Hand-over after the visit to a builder of training benches. They supply technical colleges and research labs, and want a small five-axis desktop collaborative robot arm to fit to their own benches. They expect to take 300 a year.

What it has to do:
- Carry 2 kg at 460 mm from the shoulder axis. Students leave it stretched out for a whole lesson.
- Turn every joint at 100°/s or faster, and swing through at least 300° at the base.
- Come back to a taught point within ±0.1 mm.
- Take tools on an ISO 9409-1-50-4-M6 face. Grippers bring their own cable.

People sit beside it:
- It must stop on contact before the force at the tool reaches 140 N, which ISO/TS 15066 allows against a hand. A push of 140 N there, from any direction, must not damage it.
- It must not drop when the power fails.
- Their benches have a two-channel stop button, which we must connect to.
- A teacher must be able to free a trapped hand without the computer.

Where it goes:
- The foot gets a 200 x 200 mm patch of bench and is held with M6 screws. We choose the pattern.
- There is a shelf 750 mm above the bench, and the arm must stretch straight up under it.
- One person carries it, so 10 kg at most.
- Dry classrooms, 10 to 35 °C.
- 36 V DC from an outside adapter, rated 80 W as the mean of a working cycle. The host computer connects by USB.

Their technician wants to change a joint's drive or a worn cable at the school, with hand tools.

They will pay about €6,000 an arm, so it should leave our factory at €3,500 or less. They look at the price before anything else.

**Design reasoning**

**What a stretched arm asks of each joint**

I split the 460 mm into two links of 200 mm and 60 mm from the wrist pitch axis to the tool face. I estimate 2.2 kg for the upper arm with two drives in it, 1.3 kg for the forearm with one, and 1.4 kg for the wrist. Held level, the shoulder (A2) then needs 9.81 × (2.2 × 0.10 + 1.3 × 0.33 + 1.4 × 0.41 + 2 × 0.46) = 21 N m. Since the arm may stand like that for a lesson, this must lie within the rated torque, not the peak.

The elbow (A3) needs 9.81 × (1.3 × 0.13 + 1.4 × 0.21 + 2 × 0.26) = 9.6 N m. The wrist pitch (A4), with the payload's centre 100 mm beyond the tool face, needs about 2 × 9.81 × 0.16 = 3.1 N m. The base axis (A1) lifts nothing, but it bears the overturning moment of the whole arm.

Five drives made to measure would be five sets of parts at 300 a year. The price decides for two sizes. The large motor gives 0.3 N m through 101:1, so at 80 % efficiency 0.3 × 101 × 0.8 = 24 N m. The small one gives 0.12 × 81 × 0.8 = 7.8 N m. That is short of the elbow's 9.6, so A1 to A3 are large, and A4 and the flange axis A5 are small.

A single 5:1 belt stage would still ask 21 / 5 = 4.2 N m of the shoulder motor. A plain planetary gearbox has the ratio but too much backlash: 0.1 mm at 460 mm is 0.75 arc minutes. I buy a planetary stage followed by a cycloidal one. A strain wave gear would also do, but I expect it to cost more, five times over. A 3 mm rod runs from the output through the hollow motor shaft and carries a magnet to the driver board, so the controller reads the output's angle as well as the motor's.

Contact is sensed from motor current, on shunts that each driver board needs anyway. Five torque sensors would read it better, but the price rules them out.

**Plates that change sides**

Each drive has one crossed roller bearing at its output, 30 x 55 x 10 mm in the large size, so a link can hang from one side. A fork would need a second bearing and a second arm at each joint. The upright and the forearm lie on one side of a plane about 50 mm from A1, and the upper arm and the wrist on the other, with 2 mm between turning faces. This brings the tool axis back into the plane of A1.

The large drive stands 70 mm behind its mounting face. On an 8 mm seat it ends at 78 mm, under a shell whose inner roof is at 78.5. Both A2 and A3 ride in the upper arm, so no wire enters the shoulder bracket.

The links carry their load in aluminium plates. The offset twists them, so I mill each as a ribbed tray: 32 mm high in the upper arm, 28 in the forearm, with 3 mm floors and walls. The upper arm's two walls alone give 2 × 3 × 32³ / 12 = 16,400 mm⁴ against sideways bending. A flat plate 8 mm thick and 88 wide gives 3,750. Crossed ribs stiffen the upper arm against twist. The ABS shells over the trays carry none of this load.

The shoulder bracket is L-shaped. In one piece it would be a large block, mostly cut to chips, so I part it into a foot and an upright, each from plate. Their joint is only 15 mm deep. With the arm straight up and 140 N pushing along the shoulder axis, it sees 140 × 0.516 = 72 N m. The four M5 screws stand 7.5 mm from the edge it tips over, so each takes 72 / 0.0075 / 4 = 2.4 kN. A class 8.8 M5 has a proof load of 8.2 kN, but tightening takes up most of that, so whether the joint stays shut has to be worked out with the preload. This is the joint I watch.

**The base, and room for its drive**

A1 hangs inside a Ø94 column with a Ø77 bore, round its Ø76 gear case. Below it, a D-shaped base of plate, wall and lid holds the interface board. The flat tail carries the power inlet, the switch, the release button, the stop socket and USB. Three lugs take M6 screws. A 140 N push at 673 mm pulls about 0.75 kN on the worst of them.

**Cables outside**

Cables through the joints would need a much larger hollow shaft; mine has a 5 mm bore with the encoder rod in it. I run three Ø15 conduits outside: base to upper arm, upper arm to forearm, forearm to wrist. Each carries one Ø5.5 cable with 36 V, CAN and the brake lines from drive to drive. A technician can see a worn conduit and change it. The wrist loop is short, and I estimate that it bends on only 34 mm at the tightest. That is about 6 times the cable's diameter, where moving cables usually ask 7.5 to 10, so the loop must grow or a cable rated for it be found. I treat the conduit as a wearing part.

**Stopping, holding and letting go**

Every motor shaft has a spring-applied brake. The large one holds 0.6 × 101 = 60 N m at the joint, nearly three times the 21 N m. The stop button opens two force-guided relays, which cut both the motor bus and the line that holds the brakes open. A sunk button on the tail lifts all brakes with the drives dead. It needs a live adapter. With the brakes lifted and nothing else, the arm would fall unless somebody supported it, and a lone teacher may not manage that. So the same line turns on the lower transistors of each driver, which short the motor windings and let the arm sink slowly. This makes the arm stiffer to move: how slowly it sinks, and whether the teacher's free hand can still lift it off a trapped one, is to be tested.

**Making 300 a year**

Links, base and bracket are milled from 6061 stock, and column, flange and drive housings are turned. Castings would need a tool for each piece and would still go to the mill for their drive seats. The gear housings and output flanges are 7075. Most covers are deep and rounded, and all repeat every year, so they are moulded in ABS, with 2.5 mm walls and 1.5° of draft on the link shells. Their side screw holes are drilled in a jig, which keeps slides out of the moulds. The tail panel is laser-cut.

**Building it and getting back in**

Each drive is built and closed on the bench, then bolted to its link by six screws. The wrist goes onto the forearm first. Then base, shoulder, upper arm and forearm are joined in that order through the output screws. Covers on rubber-held pegs prise off the shoulder to reach its screws; the elbow's lie under the forearm's shell. The forearm plate has four 6 mm holes; with the wrist turned to the right angle, a driver reaches the wrist's screws through them. Each axis has two holes that line up at zero, and a loose pin through them teaches a new drive its offset.

**Against the brief**

Four changes, asked for here, are not in the model below yet: a second check on the motor currents, a battery for the release button, a way to keep the sinking arm's weight off a trapped hand, and hard stops on the joints. The first three guard people, and all four hold up its release.

- 2 kg at 460 mm: not shown for a whole lesson. 21 N m is asked and 24 rated; with the payload's centre 100 mm beyond the tool face it is 23, too close on estimated masses, which have to be worked out from the model. Motor heat over a lesson at 35 °C is to be tested.
- Speed: planned at 120°/s for A2 to A4 and 180°/s for A1 and A5; to be tested.
- Base swing: met by the joint, 330°. How the long conduit lies at both ends is to be tested.
- ±0.1 mm: to be tested.
- Tool face: met, though screw heads cut away a third of the recess's wall. Some tools centre on the standard's Ø63 rim and wouldn't go over the wrist's Ø76, so the flange's front is turned down to Ø63 for 10 of its 14 mm, deeper than the standard asks.
- Stop before 140 N: missed until a second circuit guards the current limit, and then to be tested. Close to the base, and downward even at full reach, the drives can push harder than that, so it rests on the current limit. No single failed part may defeat that: a second circuit must check each motor's current against the arm's pose, on its own, and stop the arm, at some cost per driver board. How it reads current and pose by itself, and its room on the board, have to be worked out. A fixed limit won't do: the 21 N m that hold the arm stretched make 140 N at 150 mm from the shoulder axis.
- 140 N without damage: to be proof-loaded. At full reach a downward push slips the shoulder brake at about (60 - 21) / 0.46 = 85 N with the payload on, and the arm sinks. A sideways push slips the base's brake at about 60 / 0.46 = 130 N. The brakes' maker must confirm that they bear such slips.
- No drop at power failure: met by the brakes.
- Two-channel stop and USB: met.
- Freeing by hand: missed. The button works only while the adapter is live and the arm is switched on, and the arm then sinks unless somebody supports it. With the adapter dead or the arm switched off, a battery in the base must feed the button; its size and room have to be worked out, and it adds cost. A way to keep the sinking arm's weight off the hand is needed too.
- Foot: met, 155 x 165 mm. The conduit loop hangs out to about 160 mm from the column's axis, above the bench.
- Height: met, 673 mm, which leaves 77 mm for a gripper.
- Mass: met, about 8 kg.
- Dry rooms, 10 to 35 °C: not shown. Besides the motor heat, cold grease adds friction that the current sensing may take for contact; to be tested at 10 °C.
- 36 V: met. The 80 W mean is to be tested; the adapter must give 280 W for peaks.
- Service with hand tools: met by the layout, but A1 comes out only from below, with the arm off the bench and the base plate off. A new drive must be taught its zero.
- €3,500: not costed, so open until bought parts, machining, moulds and assembly are priced. Two drive sizes, current sensing, stock metal and moulds without slides serve it.

There are no hard stops on the joints; travel limits rest on the controller. With the brakes lifted by the button, nothing keeps a joint from tearing its conduit, so stops must be added.

design.py (build123d, millimetres) builds the pieces and their assembly, and ends with product, the parts list, where each made piece names the folder of its shop programs. Its other words: bodies: what moves as one, the first standing still; joins: how the copies of a body hold; joints: a tree, each at 0 in the pose drawn; couples: gears, screws, belts and cables; cables: drawn only; order: each copy with the way it comes from, and how far; show: about six seconds of the product at work; stands: false if it is held, hung or bolted down; mounted: what a wall, door or bench holds; yearly: how many are made in a year; spec: the ratings, loads, sizes and flows of such a product; drives: what moves each axis; tools: tool points with their payload. Part 1 of 3:

FILE: design.py
"""Five-axis desktop collaborative arm: 2 kg payload, 460 mm reach, 36 V."""

import math
from dataclasses import dataclass, replace
from functools import cache

from build123d import *


# ---------------------------------------------------------------- axes
SHOULDER_Z, LINK_L, TOOL_L = 213, 200, 60
A2_POSE, A3_POSE = 42.5, 85                  # from upright, and from stretched out
A4_POSE = 180 - A2_POSE - A3_POSE            # the tool points down
A1_ZERO = 15                                 # A1's zero lies so far round from the base's tail
LINK_GAP = 2                                 # between two links that turn on each other
UPPER_Y = -50                                # outer face of the upper arm's plate
FIT, GLUE_GAP, LEAD = 0.04, 0.04, 0.3        # play of a pilot, play of a bonded seat, lead-in chamfer
SLIP = 0.03                                  # a dowel is tight in one piece, and its hole in the next is reamed so much over
SLOT_SLACK = 1                               # a dowel that only clocks a piece stands in a slot so much longer than itself
WALL, DRAFT = 2.5, 1.5                       # moulded shells
PITCH = {2: 0.4, 2.5: 0.45, 3: 0.5, 4: 0.7, 5: 0.8, 6: 1, 16: 1.5}
CLEARANCE = {2: 2.4, 2.5: 2.9, 3: 3.4, 4: 4.5, 5: 5.5, 6: 6.6}

# ---------------------------------------------------------------- base and column
BASE_R, TAIL_X = 61, 88
PLATE_T, LID_Z, BASE_TOP, LID_EDGE_R, BASE_SEAM = 8, 48.5, 64, 3, 0.4
LUG_R, LUG_ROOT_R = 8, 3.5
LUGS = [(-69, 0), (TAIL_X - LUG_R, -69.5), (TAIL_X - LUG_R, 69.5)]
BASE_WALL_T, POST_R, PANEL_T, LID_FLOOR_Z = 5, 6, 2.5, 58
POST_Y, TAIL_POST_L, ROOM_CORNER_R = BASE_R - 5.5, 25, 7.5
BASE_SCREW_SEAT, BASE_DOWEL_X, PANEL_SCREW_Z = 5, 66, 13
BASE_PORT_X = 70
PANEL_PORTS = {"inlet": (-37, 0, 16.2), "switch": (-14, 10, 12.2), "release": (-14, -10, 12.2), "stop": (14, 0, 12.2), "usb": (36, 0, 16.2)}   # place and hole
PANEL_DEPTHS = {"inlet": 16, "switch": 17, "release": 17, "stop": 15, "usb": 16}
MAIN_BOARD, MAIN_BOARD_X, MAIN_POST_H, MAIN_HOLE_IN = (60, 96), 8, 6, 4
MAIN_SOCKETS = {"inlet": (-33, 0), "buttons": (-18.5, 0), "bus": (0, 0), "stop": (18.5, 0), "usb": (33, 0), "resistor": (31, 180)}   # along the edge, and its turn
RESISTOR_X, RESISTOR, RESISTOR_FOOT, RESISTOR_HOLE = -38, (14, 28, 15), (28, 9, 2.5), (9.9, 9.15)   # aluminium-housed, 25 W
PLATE_BAY = (-22, 76, 74, 18)
COLUMN_R, SLEEVE_TOP, COLUMN_TOP = 47, 100, 129
COLLAR_TOP_R, COLLAR_KNEE, COLLAR_SWEEP = 45, 14, 150
COLUMN_BORE_R, COLUMN_PILOT_R, COLUMN_BOLT_R, SLEEVE_SINK = 38.5, 39.75, 43, 1

# ---------------------------------------------------------------- shoulder
FOOT_Z = COLUMN_TOP + LINK_GAP
SHOULDER_R, FOOT_LOW, FOOT_HIGH, FOOT_BACK, FOOT_CORNER = 50, 9, 26, 67, 8.5
UPRIGHT_Y, UPRIGHT_T, UPRIGHT_BEVEL = UPPER_Y - LINK_GAP, 19, 4.5
UPRIGHT_DROP = SHOULDER_Z - FOOT_Z - FOOT_HIGH
FACE_KNEE, FACE_CHIN, FACE_CHIN_X = 30, 49, 34        # the flat face narrows between these depths under A2
RAMP = math.degrees(math.atan2(FOOT_HIGH - FOOT_LOW, SHOULDER_R - UPRIGHT_Y))
COVER_T, COVER_RIM, FOOT_COVER_T, FOOT_COVER_BACK, FOOT_BLEND_R = 2, 1, 1.5, 52.4, 4
UPRIGHT_POCKET_R, FOOT_POCKET = 36, (36, 23)
PRY_W, PRY_UNDER, PRY_DEPTH, FOOT_PRY_DEPTH, FOOT_PRY_Y = 6, 3, 1.5, 1, -20    # slots for a blade under the covers
PEG_D, PEG_L, PEG_HOLE, PEG_GRIP = 3, 4.5, (5, 5), 0.3                # a cover's pegs stick in rubber sleeves
UPRIGHT_SCREW_X, UPRIGHT_DOWEL_X, UPRIGHT_SCREW_SEAT = (11, 32), 21.5, 10

# ---------------------------------------------------------------- upper arm
UPPER_R = (46, 42.5)                         # at the shoulder and at the elbow
UPPER_FLANGE_T, UPPER_TOP, UPPER_EDGE_R = 3, 81, 5
UPPER_PLATE_T, FLOOR_T, SKIRT_PLAY = 14, 3, 0.6
TRAY_INSET, RIB_T, BAY_R, SEAT_PLAY = 4, 3, 5.5, 0.3                  # each plate rises under its shell as a ribbed tray
UPPER_TRAY_X, UPPER_TRAY_H, UPPER_RIB_ANGLE = (-12, 187), 32, 28
SIDE_SCREW_X, UPPER_SCREW_Z = (60, 140), 9
UPPER_PORT_X, UPPER_PORT_Y, UPPER_PORT_TURN = 50, 15, 12
ELBOW_HOLE_D, ELBOW_RING_D, ELBOW_RING_BORE = 47, 38, 15
ELBOW_RING_HUB_D, ELBOW_RING_RIM = 35, 1
BRIDGE_X, BRIDGE_ROOF_END, BRIDGE_H, BRIDGE_EDGE_R = (16, 178), 131, 28, 8
BRIDGE_NOTCH_X, BRIDGE_NOTCH_W, BRIDGE_NOTCH_R, BRIDGE_LAP, BRIDGE_LEAN = 75, 60, 10, 2, 3
BRIDGE_MOUTH_X, BRIDGE_MOUTH_W, BRIDGE_MOUTH_R = 135, 76, 6            # the roof's slanted end stops in a land of 1 mm
BRIDGE_BOSSES = [(x, side * y) for x, y in ((30, 34.5), (118, 33)) for side in (1, -1)]
BOSS_D, BOSS_PILOT = 5.8, 2.4

# ---------------------------------------------------------------- forearm
FORE_R = (43.5, 45)                          # at the elbow and at the wrist
FORE_RIM_Z, FORE_TOP, FORE_EDGE_R, FORE_PLATE_BEVEL = 0.5, 48, 6, 0.8
CAP_TOP, CAP_R, CAP_EDGE_R, CAP_BLEND_R = 77, (43, 37), 5, 4
FORE_PLATE_T, FORE_SCREW_Z, ELBOW_POCKET_R = 12, 6.5, 26
FORE_TRAY_X, FORE_TRAY_H, FORE_RIB_X = (0, 186), 28, (79, 133)
SADDLE_X, SADDLE_H, SADDLE_FOOT, SADDLE_CROWN, SADDLE_CORNER_R, SADDLE_EDGE_R = 106, 16, (82, 87), (46, 78), 16, 5
SADDLE_PORT_Y, SADDLE_WALL = 21, WALL
SADDLE_BOSSES = [(x, y) for x in (-19, 19) for y in (-9, 9)]
PORT_D, WINDOW_D = 16.2, 18

# ---------------------------------------------------------------- wrist, measured along A5 from A4
WRIST_R, FLANGE_T, SEAM = 38, 14, 0.5
TUBE_FRONT, TUBE_BACK = FLANGE_T - TOOL_L + SEAM, 41
TUBE_BORE_R, TUBE_RELIEF_R, TUBE_RELIEF, TUBE_MOUTH_Z = 31.3, 35, (-8, 18), 33
WIRE_GROOVE_R, WIRE_GROOVE_Y, TUBE_SPOT_D = 5, 29.8, 5
MOUNT_R, MOUNT_H = 40, 26
A4_ZERO_R, A4_ZERO_ANGLE = 36, 20
MOUNT_SCREW, MOUNT_SEAT, MOUNT_POCKET_R, MOUNT_DOWEL, TUBE_SPOT_Y = 25.5, 4.5, 19, 30, 25.5
WRIST_PORT_Z, WRIST_PORT_TURN = -21, 15
WRIST_PORT_Y, WRIST_BOSS_D, WRIST_THREAD_L = 39.5, 22, 5              # a boss keeps the fitting's spigot 3.5 off the A5 drive
CAP_WALL, CAP_SKIRT_Z, CAP_TAB_Z, CAP_TAB, CAP_SCREW_Z, CAP_SCREWS = 2, 34, 22, (75, 185), 27, (96, 135)
BOX_W, BOX_R, BOX_TOP, BOX_ROOT_R = 47, 8, 65, CAP_WALL / 2
TOOL_BOLT_R, TOOL_PILOT_D, TOOL_PILOT_H, TOOL_RIM_D, TOOL_RIM_H = 25, 31.5, 6, 63, 10                 # ISO 9409-1-50-4-M6

# ---------------------------------------------------------------- conduits, with M16 x 1.5 fittings
CONDUIT_D, FITTING_H, FITTING_FLANGE_D, FITTING_D, FITTING_BORE = 15, 22, 27, 21, 11.5
ELBOW_RISE, ELBOW_REACH, CUFF_L, CUFF_CLIP, LOCKNUT = 14, 39, 10, (5, 1.3, 6), (22, 5)
BUS_D, CORES_D, PANEL_LEAD_D, CABLE_GRIP_L = 5.5, 1.6, 3.2, 5         # the bus cable, and its stripped cores side by side


# ---------------------------------------------------------------- joint drives, all
# A drive's z runs from its mounting face to its rear; the output points to -z.
@dataclass(frozen=True)
class Size:
    name: str
    case_d: float        # gear case and mounting flange
    motor_d: float       # motor housing and rear cover
    spigot_d: float      # pilot in the link
    bolt_r: float
    bolt: tuple          # thread, mounting length, tie length
    dowel: tuple
    flange_t: float
    bearing: tuple       # crossed roller: bore, outside, width
    seal: tuple          # shaft, outside
    out_r: float
    out_screw: tuple     # standard, thread, length
    recess_d: float
    carrier_r: float
    carrier_bolt: tuple
    drive_pin: float
    case_l: float
    gears: tuple         # module, pinion teeth, planet teeth, ring pins
    stator: tuple        # outside, bore, length of the stack
    torque: tuple        # of the motor, N m, rated and peak
    brake: tuple         # outside, disc, radius of its screws, N m
    lead_r: float        # the motor's leads pass outside the brake
    post_z: float        # where the board's posts stand, above the motor's rear wall
    pilot_r: float       # centres the reducer's ring of pins in the gear housing

    @property
    def bearing_back(self):
        return BEARING_Z + self.bearing[2]

    @property
    def case_z(self):
        return self.bearing_back + 1

    @property
    def rim_z(self):
        return self.case_z + CASE_PILOT_H

    @property
    def motor_z(self):
        return self.case_z + self.case_l

    @property
    def stack_z(self):
        return STACK_Z[1] - self.stator[2], STACK_Z[1]

    @property
    def shield_d(self):
        return self.motor_d

    @property
    def ratio(self):
        return round(1 + self.gears[2] / self.gears[1] * self.gears[3])


BRAKE_H, BRAKE_ANGLES, BRAKE_SEAT, BRAKE_DISC_Z = 10, (0, 120, 240), 8, (6.5, 8)
# Through the gearing a large brake holds 60 N m, three times what arm and payload ask at full reach, and the small one 11 N m.
# A large motor's air gap, 35 across and 11 long, carries 14 kPa at rated torque, which it bears for long in its shut housing.
LARGE = Size("Large", 76, 60, 60, 34, (3, 35, 25), (3, 30), 5.5, (30, 55, 10), (45, 52), 18, ("ISO4762", 4, 12), 26, 9.5, (3, 20), 4, 15,
             (0.6, 14, 35, 40), (55, 36, 11), (0.3, 0.75), (46, 34, 20, 0.6), 25, BRAKE_H, 31)
SMALL = Size("Small", 62, 50, 48, 28, (2.5, 30, 25), (2.5, 24), 6.3, (25, 41, 8), (35, 42), 14.5, ("ISO7380", 3, 12), 20, 7, (2.5, 16), 3, 13,
             (0.5, 16, 32, 40), (38, 24, 8), (0.12, 0.3), (32, 22, 13.5, 0.14), 18.5, 0, 25.3)
SEAT_T, PILOT_H, GRIP = 8, 1.5, 4.5          # link under a drive; output's pilot in the next link; link under the output screws
OUTPUT_Z = -(SEAT_T + LINK_GAP + PILOT_H)
SEAL_W, BEARING_Z, RECESS_H, CARRIER_PILOT_H, OUT_DOWEL_L = 4, -3, 4, 2, 8
HUB_GAP, SHIM_T = 0.15, 0.2                  # the hub ends short and a shim is picked, so that both rings of the output bearing are clamped
CASE_PILOT_H, CASE_FIT, CASE_RELIEF = 3, 0.02, 0.2
MOUNT_ANGLES, TIE_ANGLES, DOWEL_ANGLE = (22.5, 67.5, 157.5, 202.5, 247.5, 337.5), (112.5, 292.5), 180
OUT_ANGLES, OUT_DOWEL_ANGLE, CARRIER_ANGLES, PIN_ANGLES = range(0, 360, 60), 30, (30, 150, 210, 330), (90, 270)
# The motor's z runs from the back of the gear case.
SHIELD_Z, SHIELD_WEB_Z, SHIELD_RIM, SHIELD_PLAY, HUB_D, LIP_D = (-4.5, 2.5), -1, 3, 0.1, 22, 14
# The grease is shut in by the output's seal, an O-ring round the shield, a seal on the rotor shaft and one on the encoder rod.
INPUT_SEAL, INPUT_SEAL_Z, ROD_SEAL = (10, 17, 3), 0.3, (3, 6, 2)
O_RING_CORD, O_RING_GROOVE, O_RING_Z = 1, (1.3, 0.8), -3.3
BALL_BEARING, FRONT_BEARING_Z, REAR_BEARING_Z, WASHER_H = (10, 19, 5), 3.5, 19, 0.7        # 6800
BALL_SEAT_D = BALL_BEARING[0] + 0.01                                  # m5
STACK_Z, END_TURNS, AIR_GAP = (9.5, 17.5), 3, 0.5                     # a rotor's seat on the shaft; a longer stack grows forward
ROTOR_HUB_D, ROTOR_RIM, ROTOR_WEB = 16, 4, 3
REAR_WALL_Z, REBATE_Z, REAR_COVER_Z, REAR_COVER_WALL, REAR_COVER_END = (21.5, 26), 19.5, 47, 1.5, 1.6
REAR_COVER_PLAY, REAR_COVER_GAP, LOBE_R, LOBE_ROOT_R, LOBE_SEAT, LABEL = 0.16, 0.3, 2.85, 3.5, 2.5, (18, 0.6)
ROTOR_SEAT_D, SHAFT_TAIL_D, SHAFT_FLAT, SHAFT_BORE, SHAFT_NOSE_Z, SHANK = 12, 8, 3.5, 5, -0.9, (6.5, 6)
DOG_SLOT, PINION_BORE = (2, 1.2), 3.5
MAGNET_GAP, MAGNET_H, RING_MAGNET, OUTPUT_MAGNET, ROD_D, ROD_Z = 1.2, 2, (7, 20), (2, 4), ROD_SEAL[0], -9.7
MAGNET_Z = REAR_WALL_Z[1] + BRAKE_H + MAGNET_GAP
PLANET_Z, REAR_CARRIER_Z = (-4.4, -1.5), (-6.4, -4.7)
POST_H, DRIVER_POST_R, POST_ANGLES, DRIVER_D, BOARD_T = 15, 20, (60, 180, 300), 46, 1.6
DRIVER_Z = REAR_WALL_Z[1] + POST_H
LOBE_Z = DRIVER_Z + BOARD_T
NOTCH_X, NOTCH_W, NOTCH_Z = 14, 30, DRIVER_Z - 5
LEAD_HOLE_D, LEAD_HOLE_L, WIRE_D, LEAD_LOOP_R, LEAD_SLOT_Z = 4.5, 7, 1.1, 26.2, DRIVER_Z + 0.5
LEAD_BUSH_L = REAR_WALL_Z[1] - REAR_WALL_Z[0]
SOCKET_DEPTH, SOCKET_H, POLE_PITCH, PLUG_OUT, SOCKET_X = 7.6, 2, 2, 3, 19          # Molex Pico-Lock 2.0
FINE_SOCKET_DEPTH, FINE_PITCH = 6.1, 1.5                                           # Molex Pico-Lock 1.5
POLES = {"Bus": 8, "Motor": 6, "Brake": 2}
# Poles and pitch of the other leads in the base. No two plugs on the interface board are alike, so none locks in another's socket.
LEAD_PLUGS = {"inlet": (4, POLE_PITCH), "resistor": (6, POLE_PITCH), "buttons": (3, FINE_PITCH), "stop": (4, FINE_PITCH), "usb": (5, FINE_PITCH)}
LEAD_WAYS = {"Motor": Rot(0, 0, 90) * Pos(0, 3), "Brake": Rot(0, 0, 270)}          # their sockets look along x, under the board
GEAR_EFFICIENCY = 0.8


# ================================================================ sketches and holes that many pieces share
UP, DOWN, AHEAD = (0, 0, 1), (0, 0, -1), (1, 0, 0)


def polar(r, angle):
    return r * math.cos(math.radians(angle)), r * math.sin(math.radians(angle))


def ring(r, angles, z=0):
    return [(*polar(r, a), z) for a in angles]


def level(points, z):
    return [(x, y, z) for x, y in points]


def slope(height, angle=DRAFT):
    return height * math.tan(math.radians(angle))


def section(corners):
    """Half section for a revolve about z. A corner is (r, z), (r, z, chamfer) or (r, z, -radius)."""
    with BuildSketch(Plane.XZ) as half:
        with BuildLine():
            Polyline([c[:2] for c in corners], close=True)
        make_face()
        for r, z, size in (c for c in corners if len(c) == 3):
            corner = half.vertices().sort_by_distance((r, z, 0))[0]
            chamfer(corner, size) if size > 0 else fillet(corner, -size)
    return half.sketch


def tube(inner, outer, z0, z1, edge=0):
    return [(r, z, edge) if edge else (r, z) for r, z in ((inner / 2, z0), (outer / 2, z0), (outer / 2, z1), (inner / 2, z1))]


def at(sketch, z):
    return Plane.XY.offset(z) * sketch


def disc(r, x=0, y=0):
    with BuildSketch() as sketch:
        with Locations((x, y)):
            Circle(r)
    return sketch.sketch


def rounded(x0, x1, width, r):
    with BuildSketch() as sketch:
        with Locations(((x0 + x1) / 2, 0)):
            RectangleRounded(x1 - x0, width, r)
    return sketch.sketch


def link_outline(radii, inset=0):
    """Two round ends, a link's length apart, and their tangents."""
    r0, r1 = (r - inset for r in radii)
    angle = math.degrees(math.acos((r0 - r1) / LINK_L))
    (ax, ay), (bx, by) = polar(r0, angle), polar(r1, angle)
    with BuildSketch() as outline:
        with BuildLine():
            ThreePointArc((ax, ay), (-r0, 0), (ax, -ay))
            Line((ax, -ay), (LINK_L + bx, -by))
            ThreePointArc((LINK_L + bx, -by), (LINK_L + r1, 0), (LINK_L + bx, by))
            Line((LINK_L + bx, by), (ax, ay))
        make_face()
    return outline.sketch


def half_width(radii, x):
    return radii[0] + (radii[1] - radii[0]) * x / LINK_L


@dataclass
class Holes:
    """Like holes, entered at the points and running along one direction."""
    name: str
    points: list
    along: tuple
    d: float
    depth: float
    kind: str = "drill"      # drill, tap or ream
    blind: bool = False
    seat: tuple = None       # counterbore: diameter, depth
    sink: float = 0          # diameter of a 90 degree countersink

    @property
    def core(self):
        return round(self.d - PITCH[self.d], 2) if self.kind == "tap" else round(self.d - 0.2, 1) if self.kind == "ream" else self.d

    @property
    def core_depth(self):
        return self.depth + self.blind * {"tap": 2 * PITCH.get(self.d, 0), "ream": 0.6, "drill": 0}[self.kind]

    @property
    def mouth(self):
        return self.sink or (self.d + 2 * LEAD if self.kind == "ream" else 0)

    def cutter(self):
        r, core = self.d / 2, self.core / 2
        if self.seat:
            corners = [(0, -1), (self.seat[0] / 2, -1), (self.seat[0] / 2, self.seat[1]), (r, self.seat[1])]
        elif self.mouth:
            corners = [(0, -0.1), (self.mouth / 2 + 0.1, -0.1), (r, self.mouth / 2 - r)]
        else:
            corners = [(0, -0.1), (r, -0.1)]
        corners += [(r, self.depth)]
        if self.core_depth > self.depth:
            corners += [(core, self.depth), (core, self.core_depth)]
        corners += [(0, self.core_depth + self.blind * slope(core, 31))]
        with BuildPart() as tool:
            revolve(section(corners), Axis.Z)
        return tool.part

    def places(self):
        return [Location(Plane(p, z_dir=self.along)) for p in self.points]


def drill(table):
    for holes in table:
        cutter = holes.cutter()
        with Locations(*holes.places()):
            add(cutter, mode=Mode.SUBTRACT)


def recess(r, z, depth, x=0):
    """A round seat with a lead-in, sunk from z; a negative depth goes down."""
    way = math.copysign(LEAD, depth)
    with BuildPart() as tool:
        revolve(section([(0, z), (r + LEAD, z), (r, z + way), (r, z + depth), (0, z + depth)]), Axis.Z)
    add(Pos(x, 0) * tool.part, mode=Mode.SUBTRACT)


def dowel_slot(d, place, turn):
    """It points at the dowel or pilot that centres the piece, so that their distance is free"""
    with BuildSketch() as slot:
        with Locations(place):
            SlotOverall(d + SLOT_SLACK, d + FIT, rotation=turn)
    return slot.sketch


def slotted(slot, z, depth):
    """A slot with a lead-in, sunk from z; a negative depth goes down."""
    with BuildPart() as tool:
        extrude(at(slot, z), depth)
        extrude(at(slot, z + math.copysign(LEAD, depth)), LEAD, dir=(0, 0, -math.copysign(1, depth)), taper=-45)
    add(tool.part, mode=Mode.SUBTRACT)


def moved(frame, points):
    return [tuple((frame * Pos(*p)).position) for p in points]


def way(frame, direction):
    return tuple((frame * Pos(*direction)).position - frame.position)


def seat_holes(size, frame, thick=SEAT_T):
    """What a link has for a drive that stands on it; frame is the drive's."""
    return [Holes("drive screws", moved(frame, ring(size.bolt_r, MOUNT_ANGLES)), way(frame, DOWN), size.bolt[0], thick, "tap"),
            Holes("drive dowel", moved(frame, ring(size.bolt_r, [DOWEL_ANGLE])), way(frame, DOWN), size.dowel[0], thick, "ream")]


# A driven link has z = 0 on the face that looks at the drive, and +z away from it.
OUTPUT = Location(Plane((0, 0, OUTPUT_Z + PILOT_H), (1, 0, 0), DOWN))
HEAD_Z = PILOT_H + GRIP


def output_holes(size, thick=HEAD_Z):
    """What a link has for the output flange that drives it."""
    floor = OUTPUT_Z
    return [Holes("output screws", moved(OUTPUT, ring(size.out_r, OUT_ANGLES, floor)), UP, CLEARANCE[size.out_screw[1]], thick - PILOT_H),
            Holes("output dowel", moved(OUTPUT, ring(size.out_r, [OUT_DOWEL_ANGLE], floor)), UP, size.dowel[0] + SLIP, thick - PILOT_H, "ream")]


def zero_hole(size, point, along, depth, blind=False):
    """Each axis has two of these, in line when it stands at zero. A loose pin goes through both while a new drive learns its encoder's offset"""
    return Holes("zero pin", [point], along, size.dowel[0], depth, "ream", blind)


def pry_slot(reach):
    """Its round end lies under a cover's edge, which is at reach along x"""
    with BuildSketch() as slot:
        with Locations((reach - PRY_UNDER, 0)):
            SlotOverall(3 * PRY_W, PRY_W, align=(Align.MIN, Align.CENTER))
    return slot.sketch


def tray_outline(radii, ends):
    with BuildSketch() as outline:
        add(link_outline(radii, TRAY_INSET))
        add(rounded(*ends, 4 * radii[0], 1), mode=Mode.INTERSECT)
    return outline.sketch


def tray_bays(radii, seats, ribs):
    """The pockets between a tray's walls, the rims of its two round seats and its ribs, each given by x and angle"""
    with BuildSketch() as room:
        add(link_outline(radii, TRAY_INSET + RIB_T))
        add(rounded(0, LINK_L, 4 * radii[0], 1), mode=Mode.INTERSECT)
        for x, r in zip((0, LINK_L), seats):
            add(disc(r + RIB_T, x), mode=Mode.SUBTRACT)
        for x, angle in ribs:
            with Locations((x, 0)):
                Rectangle(2 * LINK_L, RIB_T, rotation=angle, mode=Mode.SUBTRACT)
    bays = []
    for face in room.faces():
        with BuildSketch() as bay:
            add(face)
            offset(amount=-BAY_R)
            offset(amount=BAY_R)
        bays.append(bay.sketch)
    return bays


def side_holes(radii, z, inset, **hole):
    return [Holes("shell screws", [(x, side * (half_width(radii, x) - inset), z) for x in SIDE_SCREW_X], (0, -side, 0), **hole)
            for side in (1, -1)]


# ================================================================ base and column
POSTS = [polar(POST_Y, 150), polar(POST_Y, 210), *((x, side * POST_Y) for x in (10, 74) for side in (1, -1))]
BASE_DOWELS = [(BASE_DOWEL_X, POST_Y), (BASE_DOWEL_X, -POST_Y)]
MAIN_HOLES = [(sx * (MAIN_BOARD[0] / 2 - MAIN_HOLE_IN), sy * (MAIN_BOARD[1] / 2 - MAIN_HOLE_IN)) for sx in (1, -1) for sy in (1, -1)]
MAIN_POSTS = [(x + MAIN_BOARD_X, y) for x, y in MAIN_HOLES]
WALL_END, PANEL_Z = TAIL_X - PANEL_T, (PLATE_T + LID_Z) / 2
PANEL_SCREWS = [(side * POST_Y, up * PANEL_SCREW_Z) for side in (1, -1) for up in (1, -1)]
COLUMN_ANGLES, COLUMN_DOWEL_ANGLE = range(30, 360, 60), 180
BASE_SLOT, BASE_DOWEL_DEPTH = dowel_slot(4, BASE_DOWELS[1], 90), 5
COLUMN_SLOT = dowel_slot(3, polar(COLUMN_BOLT_R, COLUMN_DOWEL_ANGLE), COLUMN_DOWEL_ANGLE)
RESISTOR_SCREWS = [(side * RESISTOR_HOLE[0], side * RESISTOR_HOLE[1]) for side in (1, -1)]


def d_outline(r, tail):
    with BuildSketch() as outline:
        Circle(r)
        Rectangle(tail, 2 * r, align=(Align.MIN, Align.CENTER))
        split(bisect_by=Plane.YZ.offset(tail), keep=Keep.BOTTOM)
    return outline.sketch


def base_plate_outline():
    with BuildSketch() as outline:
        add(d_outline(BASE_R, TAIL_X))
        with Locations(LUGS[0]):
            Circle(LUG_R)
            Rectangle(2 * LUG_R, 2 * LUG_R, align=(Align.MIN, Align.CENTER))
        with Locations((LUGS[1][0], 0)):
            SlotCenterToCenter(2 * LUGS[2][1], 2 * LUG_R, rotation=90)
        root_x = -math.sqrt(BASE_R ** 2 - LUG_R ** 2)
        roots = [(x, side * y, 0) for x, y in ((root_x, LUG_R), (TAIL_X - 2 * LUG_R, BASE_R)) for side in (1, -1)]
        fillet([outline.vertices().sort_by_distance(p)[0] for p in roots], LUG_ROOT_R)
    return outline.sketch


BASE_PLATE_HOLES = [
    Holes("bench screws", level(LUGS, PLATE_T), DOWN, CLEARANCE[6], PLATE_T),
    Holes("base screws", level(POSTS, 0), UP, CLEARANCE[4], PLATE_T, seat=(8, BASE_SCREW_SEAT)),
    Holes("wall dowels", level(BASE_DOWELS, PLATE_T), DOWN, 4, BASE_DOWEL_DEPTH, "ream", True),
    Holes("board posts", level(MAIN_POSTS, PLATE_T), DOWN, 3, 5.5, "tap", True),
    Holes("resistor screws", moved(Pos(RESISTOR_X, 0), level(RESISTOR_SCREWS, PLATE_T)), DOWN, 3, PLATE_T, "tap")]


def make_base_plate():
    with BuildPart() as plate:
        extrude(base_plate_outline(), PLATE_T)
        extrude(at(rounded(*PLATE_BAY), FLOOR_T), PLATE_T, mode=Mode.SUBTRACT)
        drill(BASE_PLATE_HOLES)
    return plate.part


def base_room(tail):
    """The inside of the base, round the posts that its screws pass through"""
    with BuildSketch() as room:
        add(d_outline(BASE_R - BASE_WALL_T, tail))
        with Locations(*POSTS[:4]):
            Circle(POST_R, mode=Mode.SUBTRACT)
        with Locations(*[(WALL_END, side * BASE_R) for side in (1, -1)]):
            RectangleRounded(2 * TAIL_POST_L, 2 * (BASE_R - POST_Y + POST_R), 4, mode=Mode.SUBTRACT)
        offset(amount=-ROOM_CORNER_R)
        offset(amount=ROOM_CORNER_R)
    return room.sketch


BASE_WALL_HOLES = [
    Holes("base screws", level(POSTS, LID_Z), DOWN, CLEARANCE[4], LID_Z - PLATE_T),
    Holes("lid dowels", level(BASE_DOWELS, LID_Z), DOWN, 4, BASE_DOWEL_DEPTH, "ream", True),
    Holes("plate dowel", level(BASE_DOWELS[:1], PLATE_T), UP, 4, BASE_DOWEL_DEPTH, "ream", True),
    Holes("panel screws", [(WALL_END, y, PANEL_Z + z) for y, z in PANEL_SCREWS], (-1, 0, 0), 2.5, 4.5, "tap", True)]


def make_base_wall():
    with BuildPart() as wall:
        extrude(at(d_outline(BASE_R, WALL_END), PLATE_T), LID_Z - PLATE_T)
        chamfer(wall.edges().filter_by(Plane.XY), BASE_SEAM)
        extrude(base_room(TAIL_X + 10), LID_Z, mode=Mode.SUBTRACT)
        slotted(BASE_SLOT, PLATE_T, BASE_DOWEL_DEPTH)
        drill(BASE_WALL_HOLES)
    return wall.part


BASE_LID_HOLES = [
    Holes("base screws", level(POSTS, LID_Z), UP, 4, 8, "tap", True),
    Holes("wall dowel", level(BASE_DOWELS[:1], LID_Z), UP, 4, BASE_DOWEL_DEPTH, "ream", True),
    Holes("column screws", ring(COLUMN_BOLT_R, COLUMN_ANGLES, BASE_TOP - SLEEVE_SINK), DOWN, 4.3, BASE_TOP - SLEEVE_SINK - LID_FLOOR_Z),
    Holes("conduit port", [(BASE_PORT_X, 0, BASE_TOP)], DOWN, 16, BASE_TOP - LID_FLOOR_Z, "tap")]


def make_base_lid():
    with BuildPart() as lid:
        extrude(at(d_outline(BASE_R, TAIL_X), LID_Z), BASE_TOP - LID_Z)
        fillet(lid.edges().group_by(Axis.Z)[-1], LID_EDGE_R)
        chamfer(lid.edges().group_by(Axis.Z)[0], BASE_SEAM)
        extrude(base_room(TAIL_X - BASE_WALL_T), LID_FLOOR_Z, mode=Mode.SUBTRACT)
        extrude(disc(COLUMN_BORE_R), BASE_TOP, mode=Mode.SUBTRACT)
        recess(COLUMN_R + FIT / 2, BASE_TOP, -SLEEVE_SINK)
        slotted(BASE_SLOT, LID_Z, BASE_DOWEL_DEPTH)
        slotted(COLUMN_SLOT, SLEEVE_Z, LID_FLOOR_Z - SLEEVE_Z)
        drill(BASE_LID_HOLES)
    return lid.part


PANEL_SIZE, PANEL_CORNER_R = (2 * BASE_R - 0.4, LID_Z - PLATE_T - 0.4), 1
PANEL_HOLES = [Holes("panel screws", level(PANEL_SCREWS, PANEL_T), DOWN, CLEARANCE[2.5], PANEL_T, sink=5.6)]


def make_tail_panel():
    with BuildPart() as panel:
        with BuildSketch():
            RectangleRounded(*PANEL_SIZE, PANEL_CORNER_R)
            for *place, d in PANEL_PORTS.values():
                with Locations(tuple(place)):
                    Circle(d / 2, mode=Mode.SUBTRACT)
        extrude(amount=PANEL_T)
        drill(PANEL_HOLES)
    return panel.part


SLEEVE_Z = BASE_TOP - SLEEVE_SINK
SLEEVE_PROFILE = [(COLUMN_BORE_R, SLEEVE_Z, LEAD), (COLUMN_R, SLEEVE_Z, LEAD), (COLUMN_R, SLEEVE_TOP, LEAD), (COLUMN_PILOT_R, SLEEVE_TOP, LEAD),
                  (COLUMN_PILOT_R, SLEEVE_TOP - 2.5), (COLUMN_BORE_R, SLEEVE_TOP - 2.5)]
SLEEVE_HOLES = [
    Holes("column screws", ring(COLUMN_BOLT_R, COLUMN_ANGLES, SLEEVE_TOP), DOWN, 4.3, SLEEVE_TOP - SLEEVE_Z),
    Holes("collar dowel", ring(COLUMN_BOLT_R, [COLUMN_DOWEL_ANGLE], SLEEVE_TOP), DOWN, 3, 4, "ream", True),
    Holes("lid dowel", ring(COLUMN_BOLT_R, [COLUMN_DOWEL_ANGLE], SLEEVE_Z), UP, 3, 4, "ream", True)]


def turned(profile, holes=()):
    with BuildPart() as piece:
        revolve(section(profile), Axis.Z)
        drill(holes)
    return piece.part


def make_column_sleeve():
    return turned(SLEEVE_PROFILE, SLEEVE_HOLES)


A1_SEAT = Location(Plane((0, 0, COLUMN_TOP - SEAT_T), (1, 0, 0), DOWN))
COLLAR_PROFILE = [(COLUMN_BORE_R, SLEEVE_TOP - 2), (COLUMN_PILOT_R - FIT / 2, SLEEVE_TOP - 2, LEAD), (COLUMN_PILOT_R - FIT / 2, SLEEVE_TOP),
                  (COLUMN_R, SLEEVE_TOP, LEAD), (COLUMN_R, SLEEVE_TOP + COLLAR_KNEE, -COLLAR_SWEEP), (COLLAR_TOP_R, COLUMN_TOP, 0.5),
                  (LARGE.spigot_d / 2, COLUMN_TOP, LEAD), (LARGE.spigot_d / 2, COLUMN_TOP - SEAT_T, 0.5), (COLUMN_BORE_R, COLUMN_TOP - SEAT_T)]
COLLAR_HOLES = [
    Holes("column screws", ring(COLUMN_BOLT_R, COLUMN_ANGLES, SLEEVE_TOP), UP, 4, 9.5, "tap", True),
    Holes("sleeve dowel", ring(COLUMN_BOLT_R, [COLUMN_DOWEL_ANGLE], SLEEVE_TOP), UP, 3 + SLIP, 4.5, "ream", True),
    *seat_holes(LARGE, A1_SEAT), zero_hole(LARGE, (LARGE.bolt_r, 0, COLUMN_TOP - SEAT_T), UP, SEAT_T)]


def make_column_collar():
    return turned(COLLAR_PROFILE, COLLAR_HOLES)


# ================================================================ shoulder
# The bracket is parted into a foot and an upright, so that both come from plate
RAMP_PLANE = Plane((0, 0, FOOT_LOW + slope(SHOULDER_R, RAMP)), (1, 0, 0), (0, *polar(1, 90 - RAMP)))
FOOT_COVER_R = SHOULDER_R - 0.8
FOOT_PEGS = [(0, 42), (-41, -32), (41, -32)]
JOINT_Y = (UPRIGHT_Y - FOOT_BACK) / 2
FOOT_SCREWS = [(side * x, JOINT_Y) for x in UPRIGHT_SCREW_X for side in (1, -1)]
FOOT_DOWELS = [(side * UPRIGHT_DOWEL_X, JOINT_Y) for side in (1, -1)]
FOOT_HOLES = [
    *output_holes(LARGE),
    Holes("upright screws", level(FOOT_SCREWS, 0), UP, CLEARANCE[5], FOOT_HIGH, seat=(9.5, UPRIGHT_SCREW_SEAT)),
    Holes("upright dowels", level(FOOT_DOWELS, FOOT_HIGH), DOWN, 4, 5, "ream", True),
    Holes("cover pegs", moved(RAMP_PLANE.location, level(FOOT_PEGS, 0)), tuple(-RAMP_PLANE.z_dir), *PEG_HOLE, blind=True, sink=5.6),
    zero_hole(LARGE, (*polar(LARGE.bolt_r, -A1_ZERO), 0), UP, HEAD_Z)]


def foot_outline():
    with BuildSketch() as outline:
        add(d_outline(SHOULDER_R, FOOT_BACK), rotation=-90)
        chamfer(outline.vertices().group_by(Axis.Y)[0], FOOT_CORNER)
    return outline.sketch


def foot_pocket():
    with BuildSketch() as pocket:
        add(d_outline(*FOOT_POCKET), rotation=-90)
        fillet(pocket.vertices().group_by(Axis.Y)[0], 8)
    return pocket.sketch


def foot_pry_slots():
    return [RAMP_PLANE.location * Pos(0, FOOT_PRY_Y) * Rot(0, 0, turn) * pry_slot(FOOT_COVER_R) for turn in (0, 180)]


def make_shoulder_foot():
    with BuildPart() as foot:
        extrude(foot_outline(), FOOT_HIGH)
        split(bisect_by=RAMP_PLANE, keep=Keep.BOTTOM)
        extrude(at(foot_pocket(), HEAD_Z), FOOT_HIGH, mode=Mode.SUBTRACT)
        for slot in foot_pry_slots():
            extrude(slot, -FOOT_PRY_DEPTH, mode=Mode.SUBTRACT)
        recess((LARGE.seal[0] + FIT) / 2, 0, PILOT_H)
        drill(FOOT_HOLES)
    return foot.part


def pegs(points):
    """Pegs under a cover, which is prised off to reach the screws"""
    peg = turned([(0, 0), (0, -PEG_L), (PEG_D / 2 - 0.4, -PEG_L), (PEG_D / 2, 1.2 - PEG_L), (PEG_D / 2, 0)])
    with Locations(*points):
        add(peg)


def make_peg_sleeve():
    """Drawn as sold: tight in its hole and on its peg"""
    return turned(tube(PEG_D - PEG_GRIP, PEG_HOLE[0] + PEG_GRIP, -PEG_HOLE[1], 0, 0.2))


def make_foot_cover():
    """Its back edge sweeps up into the upright."""
    with BuildPart() as cover:
        extrude(Rot(0, 0, -90) * d_outline(FOOT_COVER_R, FOOT_COVER_BACK), FOOT_COVER_T + FOOT_BLEND_R - 1, taper=DRAFT)
        with BuildSketch(Plane.YZ):
            with Locations((1 - FOOT_COVER_BACK, FOOT_COVER_T)):
                RectangleRounded(3 * SHOULDER_R, 3 * FOOT_BLEND_R, FOOT_BLEND_R, align=Align.MIN)
        extrude(amount=SHOULDER_R, both=True, mode=Mode.SUBTRACT)
        fillet(cover.edges().sort_by_distance((0, FOOT_COVER_R, FOOT_COVER_T))[0], 0.6)
        pegs(FOOT_PEGS)
    return cover.part


FACE_R, HEEL_T = SHOULDER_R - UPRIGHT_BEVEL, FOOT_BACK + UPRIGHT_Y
COVER_PEGS = [polar(41, a) for a in (90, 215, 325)]
UPRIGHT_HOLES = [
    *output_holes(LARGE),
    Holes("cover pegs", level(COVER_PEGS, UPRIGHT_T - COVER_T), DOWN, *PEG_HOLE, blind=True, sink=5.6),
    zero_hole(LARGE, (0, LARGE.bolt_r, 0), UP, HEAD_Z),
    Holes("foot screws", [(x, -UPRIGHT_DROP, UPRIGHT_Y - y) for x, y in FOOT_SCREWS], (0, 1, 0), 5, 10.5, "tap", True),
    Holes("foot dowels", [(x, -UPRIGHT_DROP, UPRIGHT_Y - y) for x, y in FOOT_DOWELS], (0, 1, 0), 4 + SLIP, 5.5, "ream", True)]


def upright_facets():
    """The bevels that lead the upright's face down to the foot, each by three of its corners."""
    knee, chin = (FACE_R, -FACE_KNEE, UPRIGHT_T), (FACE_CHIN_X, -FACE_CHIN, UPRIGHT_T)
    heel, edge = (SHOULDER_R - FOOT_CORNER, -UPRIGHT_DROP, HEEL_T), (SHOULDER_R, -UPRIGHT_DROP, HEEL_T - FOOT_CORNER)
    other = lambda p: (-p[0], p[1], p[2])
    right = [(knee, chin, heel), (knee, heel, edge)]
    return [Plane(a, z_dir=(Vector(b) - Vector(a)).cross(Vector(c) - Vector(a)))
            for a, b, c in (*right, *((other(a), other(c), other(b)) for a, b, c in right), (chin, other(chin), heel))]


def upright_outline():
    return Rot(0, 0, -90) * d_outline(SHOULDER_R, UPRIGHT_DROP)


def cover_outline(inset):
    with BuildSketch() as outline:
        with BuildLine():
            ThreePointArc((FACE_R, 0), (0, FACE_R), (-FACE_R, 0))
            Polyline((-FACE_R, 0), (-FACE_R, -FACE_KNEE), (-FACE_CHIN_X, -FACE_CHIN), (FACE_CHIN_X, -FACE_CHIN), (FACE_R, -FACE_KNEE), (FACE_R, 0))
        make_face()
        offset(amount=-inset)
        fillet(outline.vertices().filter_by(lambda v: v.Y < -1), 5.5)
    return outline.sketch


def upright_pry_slot():
    return Rot(0, 0, -90) * pry_slot(FACE_CHIN - COVER_RIM)


def make_shoulder_upright():
    with BuildPart() as upright:
        extrude(upright_outline(), UPRIGHT_T)
        chamfer(upright.edges().group_by(Axis.Z)[-1].sort_by(Axis.Y)[1:], UPRIGHT_BEVEL)
        for facet in upright_facets():
            split(bisect_by=facet, keep=Keep.BOTTOM)
        extrude(at(cover_outline(COVER_RIM), UPRIGHT_T - COVER_T), COVER_T, mode=Mode.SUBTRACT)
        extrude(at(upright_pry_slot(), UPRIGHT_T), -COVER_T - PRY_DEPTH, mode=Mode.SUBTRACT)
        extrude(at(disc(UPRIGHT_POCKET_R), HEAD_Z), UPRIGHT_T, mode=Mode.SUBTRACT)
        recess((LARGE.seal[0] + FIT) / 2, 0, PILOT_H)
        drill(UPRIGHT_HOLES)
    return upright.part


def make_shoulder_cover():
    with BuildPart() as cover:
        extrude(cover_outline(COVER_RIM + 0.2), COVER_T)
        fillet(cover.edges().group_by(Axis.Z)[-1], 0.5)
        pegs(COVER_PEGS)
    return cover.part


# ================================================================ upper arm: x from A2 to A3, z from the plate into the shell
A2_SEAT, A3_SEAT = Pos(0, 0, SEAT_T), Pos(LINK_L, 0, SEAT_T) * Rot(0, 0, 180)
SKIRT_INSET = WALL + SKIRT_PLAY
TRAY_WALL = TRAY_INSET + RIB_T - SKIRT_INSET + 0.1
UPPER_SEAT_R, FORE_SEAT_R = (size.case_d / 2 + SEAT_PLAY for size in (LARGE, SMALL))
UPPER_PLATE_HOLES = [*seat_holes(LARGE, A2_SEAT), *seat_holes(LARGE, A3_SEAT),
                     *(zero_hole(LARGE, (x, 0, SEAT_T), DOWN, SEAT_T) for x in (LARGE.bolt_r, LINK_L - LARGE.bolt_r)),
                     *side_holes(UPPER_R, UPPER_SCREW_Z, SKIRT_INSET, d=2.5, depth=TRAY_WALL, kind="tap")]
UPPER_SHELL_HOLES = side_holes(UPPER_R, UPPER_SCREW_Z, slope(UPPER_SCREW_Z - UPPER_FLANGE_T), d=CLEARANCE[2.5], depth=WALL + 0.2, sink=5.6)
UPPER_PORTS = [(UPPER_PORT_X, -UPPER_PORT_Y), (UPPER_PORT_X, UPPER_PORT_Y)]


def upper_bays():
    """Crossed ribs stiffen the link against twist."""
    return tray_bays(UPPER_R, (UPPER_SEAT_R, UPPER_SEAT_R), [(LINK_L / 2, side * UPPER_RIB_ANGLE) for side in (1, -1)])


def make_upper_arm_plate():
    with BuildPart() as plate:
        extrude(link_outline(UPPER_R), UPPER_FLANGE_T)
        extrude(link_outline(UPPER_R, SKIRT_INSET), UPPER_PLATE_T)
        extrude(tray_outline(UPPER_R, UPPER_TRAY_X), UPPER_TRAY_H)
        for x in (0, LINK_L):
            recess(UPPER_SEAT_R, UPPER_TRAY_H, SEAT_T - UPPER_TRAY_H, x)
            recess(LARGE.spigot_d / 2, SEAT_T, -SEAT_T, x)
        for bay in upper_bays():
            extrude(at(bay, FLOOR_T), UPPER_TRAY_H, mode=Mode.SUBTRACT)
        drill(UPPER_PLATE_HOLES)
    return plate.part


def drafted(radii, rim, top, edge_r, wall):
    """A link's moulded body; with a wall, the room inside it."""
    with BuildPart() as body:
        extrude(at(link_outline(radii, wall), rim), top - wall - rim, taper=DRAFT)
        fillet(body.edges().group_by(Axis.Z)[-1], edge_r - wall)
    return body.part


@cache
def upper_body(wall=0):
    return drafted(UPPER_R, UPPER_FLANGE_T, UPPER_TOP, UPPER_EDGE_R, wall)


@cache
def upper_shell_moulding():
    with BuildPart() as shell:
        add(upper_body())
        add(upper_body(WALL), mode=Mode.SUBTRACT)
        with BuildSketch(Plane.XY.offset(UPPER_TOP)):
            with Locations((LINK_L, 0)):
                Circle(ELBOW_HOLE_D / 2)
            with Locations(*UPPER_PORTS):
                Circle(PORT_D / 2)
            with Locations(*BRIDGE_BOSSES):
                Circle(CLEARANCE[3] / 2)
        extrude(amount=-WALL, mode=Mode.SUBTRACT)
    return shell.part


def make_upper_arm_shell():
    with BuildPart() as shell:
        add(upper_shell_moulding())
        drill(UPPER_SHELL_HOLES)
    return shell.part


BRIDGE_FOOT, BRIDGE_TOP = UPPER_TOP - BRIDGE_LAP, UPPER_TOP + BRIDGE_H
BRIDGE_R = [r - slope(BRIDGE_FOOT - UPPER_FLANGE_T) + 0.5 for r in UPPER_R]


@cache
def bridge_body(wall=0):
    """The bridge carries the shell's flanks on; both its ends are cut on a slant."""
    with BuildPart() as body:
        add(drafted(BRIDGE_R, BRIDGE_FOOT, BRIDGE_TOP, BRIDGE_EDGE_R, wall))
        if not wall:
            with BuildSketch(Plane.XZ):
                Polygon((BRIDGE_X[0], BRIDGE_FOOT), (BRIDGE_X[1], BRIDGE_FOOT), (BRIDGE_X[1] - 0.3, UPPER_TOP + 1),
                        (BRIDGE_ROOF_END, BRIDGE_TOP + 1), (BRIDGE_X[0] + BRIDGE_LEAN, BRIDGE_TOP + 1), align=None)
            extrude(amount=UPPER_R[0], both=True, mode=Mode.INTERSECT)
    return body.part


def boss(x, y, z, height):
    """A screw boss that stands on z and grows into the wall above it"""
    extrude(at(disc(BOSS_D / 2, x, y), z), height, taper=-0.6)
    extrude(at(disc(BOSS_PILOT / 2, x, y), z), min(height - 1.5, 14), taper=0.55, mode=Mode.SUBTRACT)


def make_cable_bridge():
    with BuildPart() as bridge:
        add(bridge_body())
        add(bridge_body(WALL), mode=Mode.SUBTRACT)
        extrude(at(rounded(0, BRIDGE_NOTCH_X, BRIDGE_NOTCH_W, BRIDGE_NOTCH_R), BRIDGE_TOP - WALL), WALL, mode=Mode.SUBTRACT)
        extrude(at(rounded(BRIDGE_MOUTH_X, LINK_L, BRIDGE_MOUTH_W, BRIDGE_MOUTH_R), BRIDGE_TOP), -BRIDGE_EDGE_R, mode=Mode.SUBTRACT)
        add(upper_body(), mode=Mode.SUBTRACT)
        for x, y in BRIDGE_BOSSES:
            boss(x, y, UPPER_TOP, BRIDGE_H - WALL / 2)
    return bridge.part


ELBOW_RING_Z = SEAT_T + LARGE.motor_z + REAR_COVER_Z
ELBOW_RING_H, ELBOW_RING_PILOT = UPPER_TOP - ELBOW_RING_Z, ((LABEL[0] - FIT) / 2, 0.1 - LABEL[1])
# The rim is relieved, so that the three screws of the A3 drive's cover can back out under it
ELBOW_RING_PROFILE = [(ELBOW_RING_BORE / 2, ELBOW_RING_PILOT[1]), (*ELBOW_RING_PILOT, 0.2), (ELBOW_RING_PILOT[0], 0), (ELBOW_RING_HUB_D / 2, 0),
                      (ELBOW_RING_HUB_D / 2, ELBOW_RING_H - ELBOW_RING_RIM), (ELBOW_RING_D / 2, ELBOW_RING_H - ELBOW_RING_RIM),
                      (ELBOW_RING_D / 2, ELBOW_RING_H, LEAD), (ELBOW_RING_BORE / 2, ELBOW_RING_H, LEAD)]


def make_elbow_ring():
    return turned(ELBOW_RING_PROFILE)


# ================================================================ forearm: x from A3 to A4, z from the plate into the shell
A4_SEAT = Pos(LINK_L, 0, SEAT_T) * Rot(0, 0, 180)

SADDLE_PORTS = [(0, SADDLE_PORT_Y), (0, -SADDLE_PORT_Y)]
MOUNT_SCREWS = [(x, y) for x in (MOUNT_SCREW, -MOUNT_SCREW) for y in (MOUNT_SCREW, -MOUNT_SCREW)]
# With the tool pointing down, a driver reaches the wrist's four screws through the plate
WRIST_ACCESS = Holes("wrist screw access", moved(Pos(LINK_L, 0) * Rot(0, 0, -A4_POSE), level(MOUNT_SCREWS, FORE_TRAY_H)), DOWN, 6, FORE_TRAY_H)
FORE_PLATE_HOLES = [
    *output_holes(LARGE), *seat_holes(SMALL, A4_SEAT), WRIST_ACCESS,
    Holes("saddle screws", [(SADDLE_X + x, y, FLOOR_T) for x, y in SADDLE_BOSSES], DOWN, CLEARANCE[3], FLOOR_T),
    zero_hole(LARGE, (-LARGE.bolt_r, 0, 0), UP, FORE_PLATE_T), zero_hole(SMALL, *moved(Pos(LINK_L, 0), ring(A4_ZERO_R, [A4_ZERO_ANGLE])), UP, FORE_PLATE_T),
    *side_holes(FORE_R, FORE_SCREW_Z, SKIRT_INSET, d=2.5, depth=TRAY_WALL, kind="tap")]
FORE_SHELL_HOLES = side_holes(FORE_R, FORE_SCREW_Z, slope(FORE_SCREW_Z - FORE_RIM_Z), d=CLEARANCE[2.5], depth=WALL + 0.2, sink=5.6)


def forearm_bays():
    return tray_bays(FORE_R, (ELBOW_POCKET_R, FORE_SEAT_R), [(x, 90) for x in FORE_RIB_X])


def make_forearm_plate():
    with BuildPart() as plate:
        extrude(link_outline(FORE_R, SKIRT_INSET), FORE_PLATE_T)
        chamfer(plate.edges().group_by(Axis.Z)[0], FORE_PLATE_BEVEL)
        extrude(tray_outline(FORE_R, FORE_TRAY_X), FORE_TRAY_H)
        extrude(at(disc(ELBOW_POCKET_R), HEAD_Z), FORE_TRAY_H, mode=Mode.SUBTRACT)
        recess((LARGE.seal[0] + FIT) / 2, 0, PILOT_H)
        recess(FORE_SEAT_R, FORE_TRAY_H, SEAT_T - FORE_TRAY_H, LINK_L)
        recess(SMALL.spigot_d / 2, SEAT_T, -SEAT_T, LINK_L)
        for bay in forearm_bays():
            extrude(at(bay, FLOOR_T), FORE_TRAY_H, mode=Mode.SUBTRACT)
        for x, y in SADDLE_PORTS:
            extrude(disc(WINDOW_D / 2, SADDLE_X + x, y), FLOOR_T, mode=Mode.SUBTRACT)
        drill(FORE_PLATE_HOLES)
    return plate.part


@cache
def forearm_body(wall=0):
    """The forearm, with the round cap that rises over the A4 drive."""
    cap = turned([(0, FORE_TOP - 8), (CAP_R[0] - wall, FORE_TOP - 8), (CAP_R[1] - wall + slope(wall, 10), CAP_TOP - wall, wall - CAP_EDGE_R), (0, CAP_TOP - wall)])
    with BuildPart() as body:
        add(drafted(FORE_R, FORE_RIM_Z, FORE_TOP, FORE_EDGE_R, wall))
        with Locations((LINK_L, 0)):
            add(cap)
        fillet(body.edges(Select.NEW), CAP_BLEND_R + wall)
    return body.part


@cache
def forearm_shell_moulding():
    with BuildPart() as shell:
        add(forearm_body())
        add(forearm_body(WALL), mode=Mode.SUBTRACT)
    return shell.part


def make_forearm_shell():
    with BuildPart() as shell:
        add(forearm_shell_moulding())
        drill(FORE_SHELL_HOLES)
    return shell.part


@cache
def saddle_body(wall=0):
    """A low hump that carries both conduit ports; its ends slope down to the plate."""
    run = [(foot - crown) / 2 / SADDLE_H for foot, crown in zip(SADDLE_FOOT, SADDLE_CROWN)]
    with BuildPart() as body:
        for z in (0, SADDLE_H - wall):
            with BuildSketch(Plane.XY.offset(z)):
                RectangleRounded(*(foot - 2 * (k * z + wall * math.hypot(1, k)) for foot, k in zip(SADDLE_FOOT, run)), SADDLE_CORNER_R - 1.2 * wall)
        loft(ruled=True)
        fillet(body.edges().group_by(Axis.Z)[-1], SADDLE_EDGE_R - wall)
    return body.part


def make_forearm_saddle():
    with BuildPart() as saddle:
        add(saddle_body())
        add(saddle_body(SADDLE_WALL), mode=Mode.SUBTRACT)
        for x, y in SADDLE_PORTS:
            extrude(at(disc(PORT_D / 2, x, y), SADDLE_H), -SADDLE_WALL, mode=Mode.SUBTRACT)
        for x, y in SADDLE_BOSSES:
            boss(x, y, 0, SADDLE_H - SADDLE_WALL / 2)
    return saddle.part


# ================================================================ wrist
MOUNT_AXIS_Z = -UPPER_Y                      # the tool axis lies in the plane of A1
MOUNT_FLOOR = MOUNT_AXIS_Z - WRIST_R
MOUNT_PROFILE = [(0, PILOT_H), ((SMALL.seal[0] + FIT) / 2, PILOT_H), ((SMALL.seal[0] + FIT) / 2, 0, LEAD), (MOUNT_R, 0, 0.5), (MOUNT_R, MOUNT_H),
                 (MOUNT_POCKET_R, MOUNT_H), (MOUNT_POCKET_R, HEAD_Z), (0, HEAD_Z)]
MOUNT_HOLES = [*output_holes(SMALL),
               Holes("tube screws", level(MOUNT_SCREWS, 0), UP, CLEARANCE[3], MOUNT_H, seat=(6, MOUNT_SEAT)),
               Holes("tube dowel", [(0, MOUNT_DOWEL, 0)], UP, 3, MOUNT_FLOOR + 0.5, "ream"),
               zero_hole(SMALL, *ring(A4_ZERO_R, [90 - A4_ZERO_ANGLE]), UP, 5, blind=True)]


def make_wrist_mount():
    with BuildPart() as mount:
        revolve(section(MOUNT_PROFILE), Axis.Z)
        drill(MOUNT_HOLES)
        with Locations((0, 0, MOUNT_AXIS_Z)):
            Cylinder(WRIST_R, 3 * MOUNT_R, rotation=(90, 0, 0), mode=Mode.SUBTRACT)
    return mount.part


A5_Z = FLANGE_T - TOOL_L + SEAT_T + LINK_GAP
A5_SEAT = Pos(0, 0, A5_Z) * Rot(0, 0, 90)
TUBE_PROFILE = [(SMALL.spigot_d / 2, TUBE_FRONT, LEAD), (WRIST_R, TUBE_FRONT, 0.4), (WRIST_R, TUBE_BACK, 1), (TUBE_RELIEF_R, TUBE_BACK, LEAD),
                (TUBE_RELIEF_R, TUBE_MOUTH_Z), (TUBE_BORE_R, TUBE_MOUTH_Z, 1), (TUBE_BORE_R, TUBE_RELIEF[1]), (TUBE_RELIEF_R, TUBE_RELIEF[1]),
                (TUBE_RELIEF_R, TUBE_RELIEF[0]), (TUBE_BORE_R, TUBE_RELIEF[0]), (TUBE_BORE_R, A5_Z), (SMALL.spigot_d / 2, A5_Z, 0.5)]
TUBE_SPOTS = [(x, -TUBE_SPOT_Y, z) for x, z in MOUNT_SCREWS]
TUBE_HOLES = [
    *(replace(h, points=[(x, y, TUBE_FRONT) for x, y, _ in h.points], along=UP) for h in seat_holes(SMALL, A5_SEAT, A5_Z - TUBE_FRONT)),
    zero_hole(SMALL, (0, SMALL.bolt_r, TUBE_FRONT), UP, A5_Z - TUBE_FRONT),
    Holes("mount screws", TUBE_SPOTS, (0, 1, 0), 3, 12, "tap", True),
    Holes("mount dowel", [(0, -WRIST_R, -MOUNT_DOWEL)], (0, 1, 0), 3, 4, "ream", True),
    Holes("conduit port", [(0, WRIST_PORT_Y, WRIST_PORT_Z)], (0, -1, 0), 16, 9.5, "tap"),
    *(Holes("cap screw", ring(WRIST_R, [a], CAP_SCREW_Z), (*polar(-1, a), 0), 2.5, WRIST_R - TUBE_BORE_R + 0.2, "tap") for a in CAP_SCREWS)]


def make_wrist_tube():
    with BuildPart() as housing:
        revolve(section(TUBE_PROFILE), Axis.Z)
        extrude(Plane((0, WRIST_PORT_Y, WRIST_PORT_Z), z_dir=(0, 1, 0)) * disc(WRIST_BOSS_D / 2), TUBE_RELIEF_R - WRIST_PORT_Y)
        extrude(at(disc(WIRE_GROOVE_R, 0, WIRE_GROOVE_Y), WRIST_PORT_Z), TUBE_BACK - WRIST_PORT_Z, mode=Mode.SUBTRACT)
        for spot in TUBE_SPOTS:
            extrude(Plane(spot, z_dir=(0, -1, 0)) * disc(TUBE_SPOT_D / 2), 10, mode=Mode.SUBTRACT)
        drill(TUBE_HOLES)
    return housing.part


CAP_BAND_R, CAP_DRAFT = WRIST_R + 0.15 + CAP_WALL, 0.6
CAP_HOLES = [Holes("cap screw", ring(CAP_BAND_R + slope(TUBE_BACK - CAP_SCREW_Z, CAP_DRAFT), [a], CAP_SCREW_Z), (*polar(-1, a), 0), CLEARANCE[2.5], CAP_WALL + 0.2, sink=5.6)
             for a in CAP_SCREWS]


@cache
def wrist_cap_body(wall=0):
    r, deck = CAP_BAND_R - wall, TUBE_BACK + CAP_WALL - wall
    with BuildPart() as body:
        revolve(section([(0, CAP_TAB_Z), (r + slope(TUBE_BACK - CAP_TAB_Z, CAP_DRAFT), CAP_TAB_Z), (r, deck, wall - 3), (0, deck)]), Axis.Z)
        half = BOX_W / 2 - wall
        extrude(at(rounded(-half, half, 2 * half, BOX_R - wall), deck), BOX_TOP - wall - deck, taper=1)
        fillet(body.edges().filter_by_position(Axis.Z, deck - 0.1, deck + 0.1).filter_by(lambda e: not e.is_closed), BOX_ROOT_R + wall)
        fillet(body.edges().group_by(Axis.Z)[-1], 2.6 - wall)
    return body.part


@cache
def wrist_cap_relief():
    """The skirt is short but for the tab that takes the screws, and it clears the mount."""
    reach = 4 * CAP_BAND_R
    short = lambda lean: Face(Wire.make_polygon([(0, 0), *(polar(reach, a) for a in (CAP_TAB[1] + lean, 270, 360, CAP_TAB[0] - lean))]))
    with BuildPart() as relief:
        loft([at(short(0), CAP_TAB_Z), at(short(8), CAP_SKIRT_Z)], ruled=True)
        with BuildSketch(Plane.XZ.offset(BOX_W / 2 + 2)):
            Circle(MOUNT_R + 0.4)
        extrude(amount=2 * WRIST_R)
    return relief.part
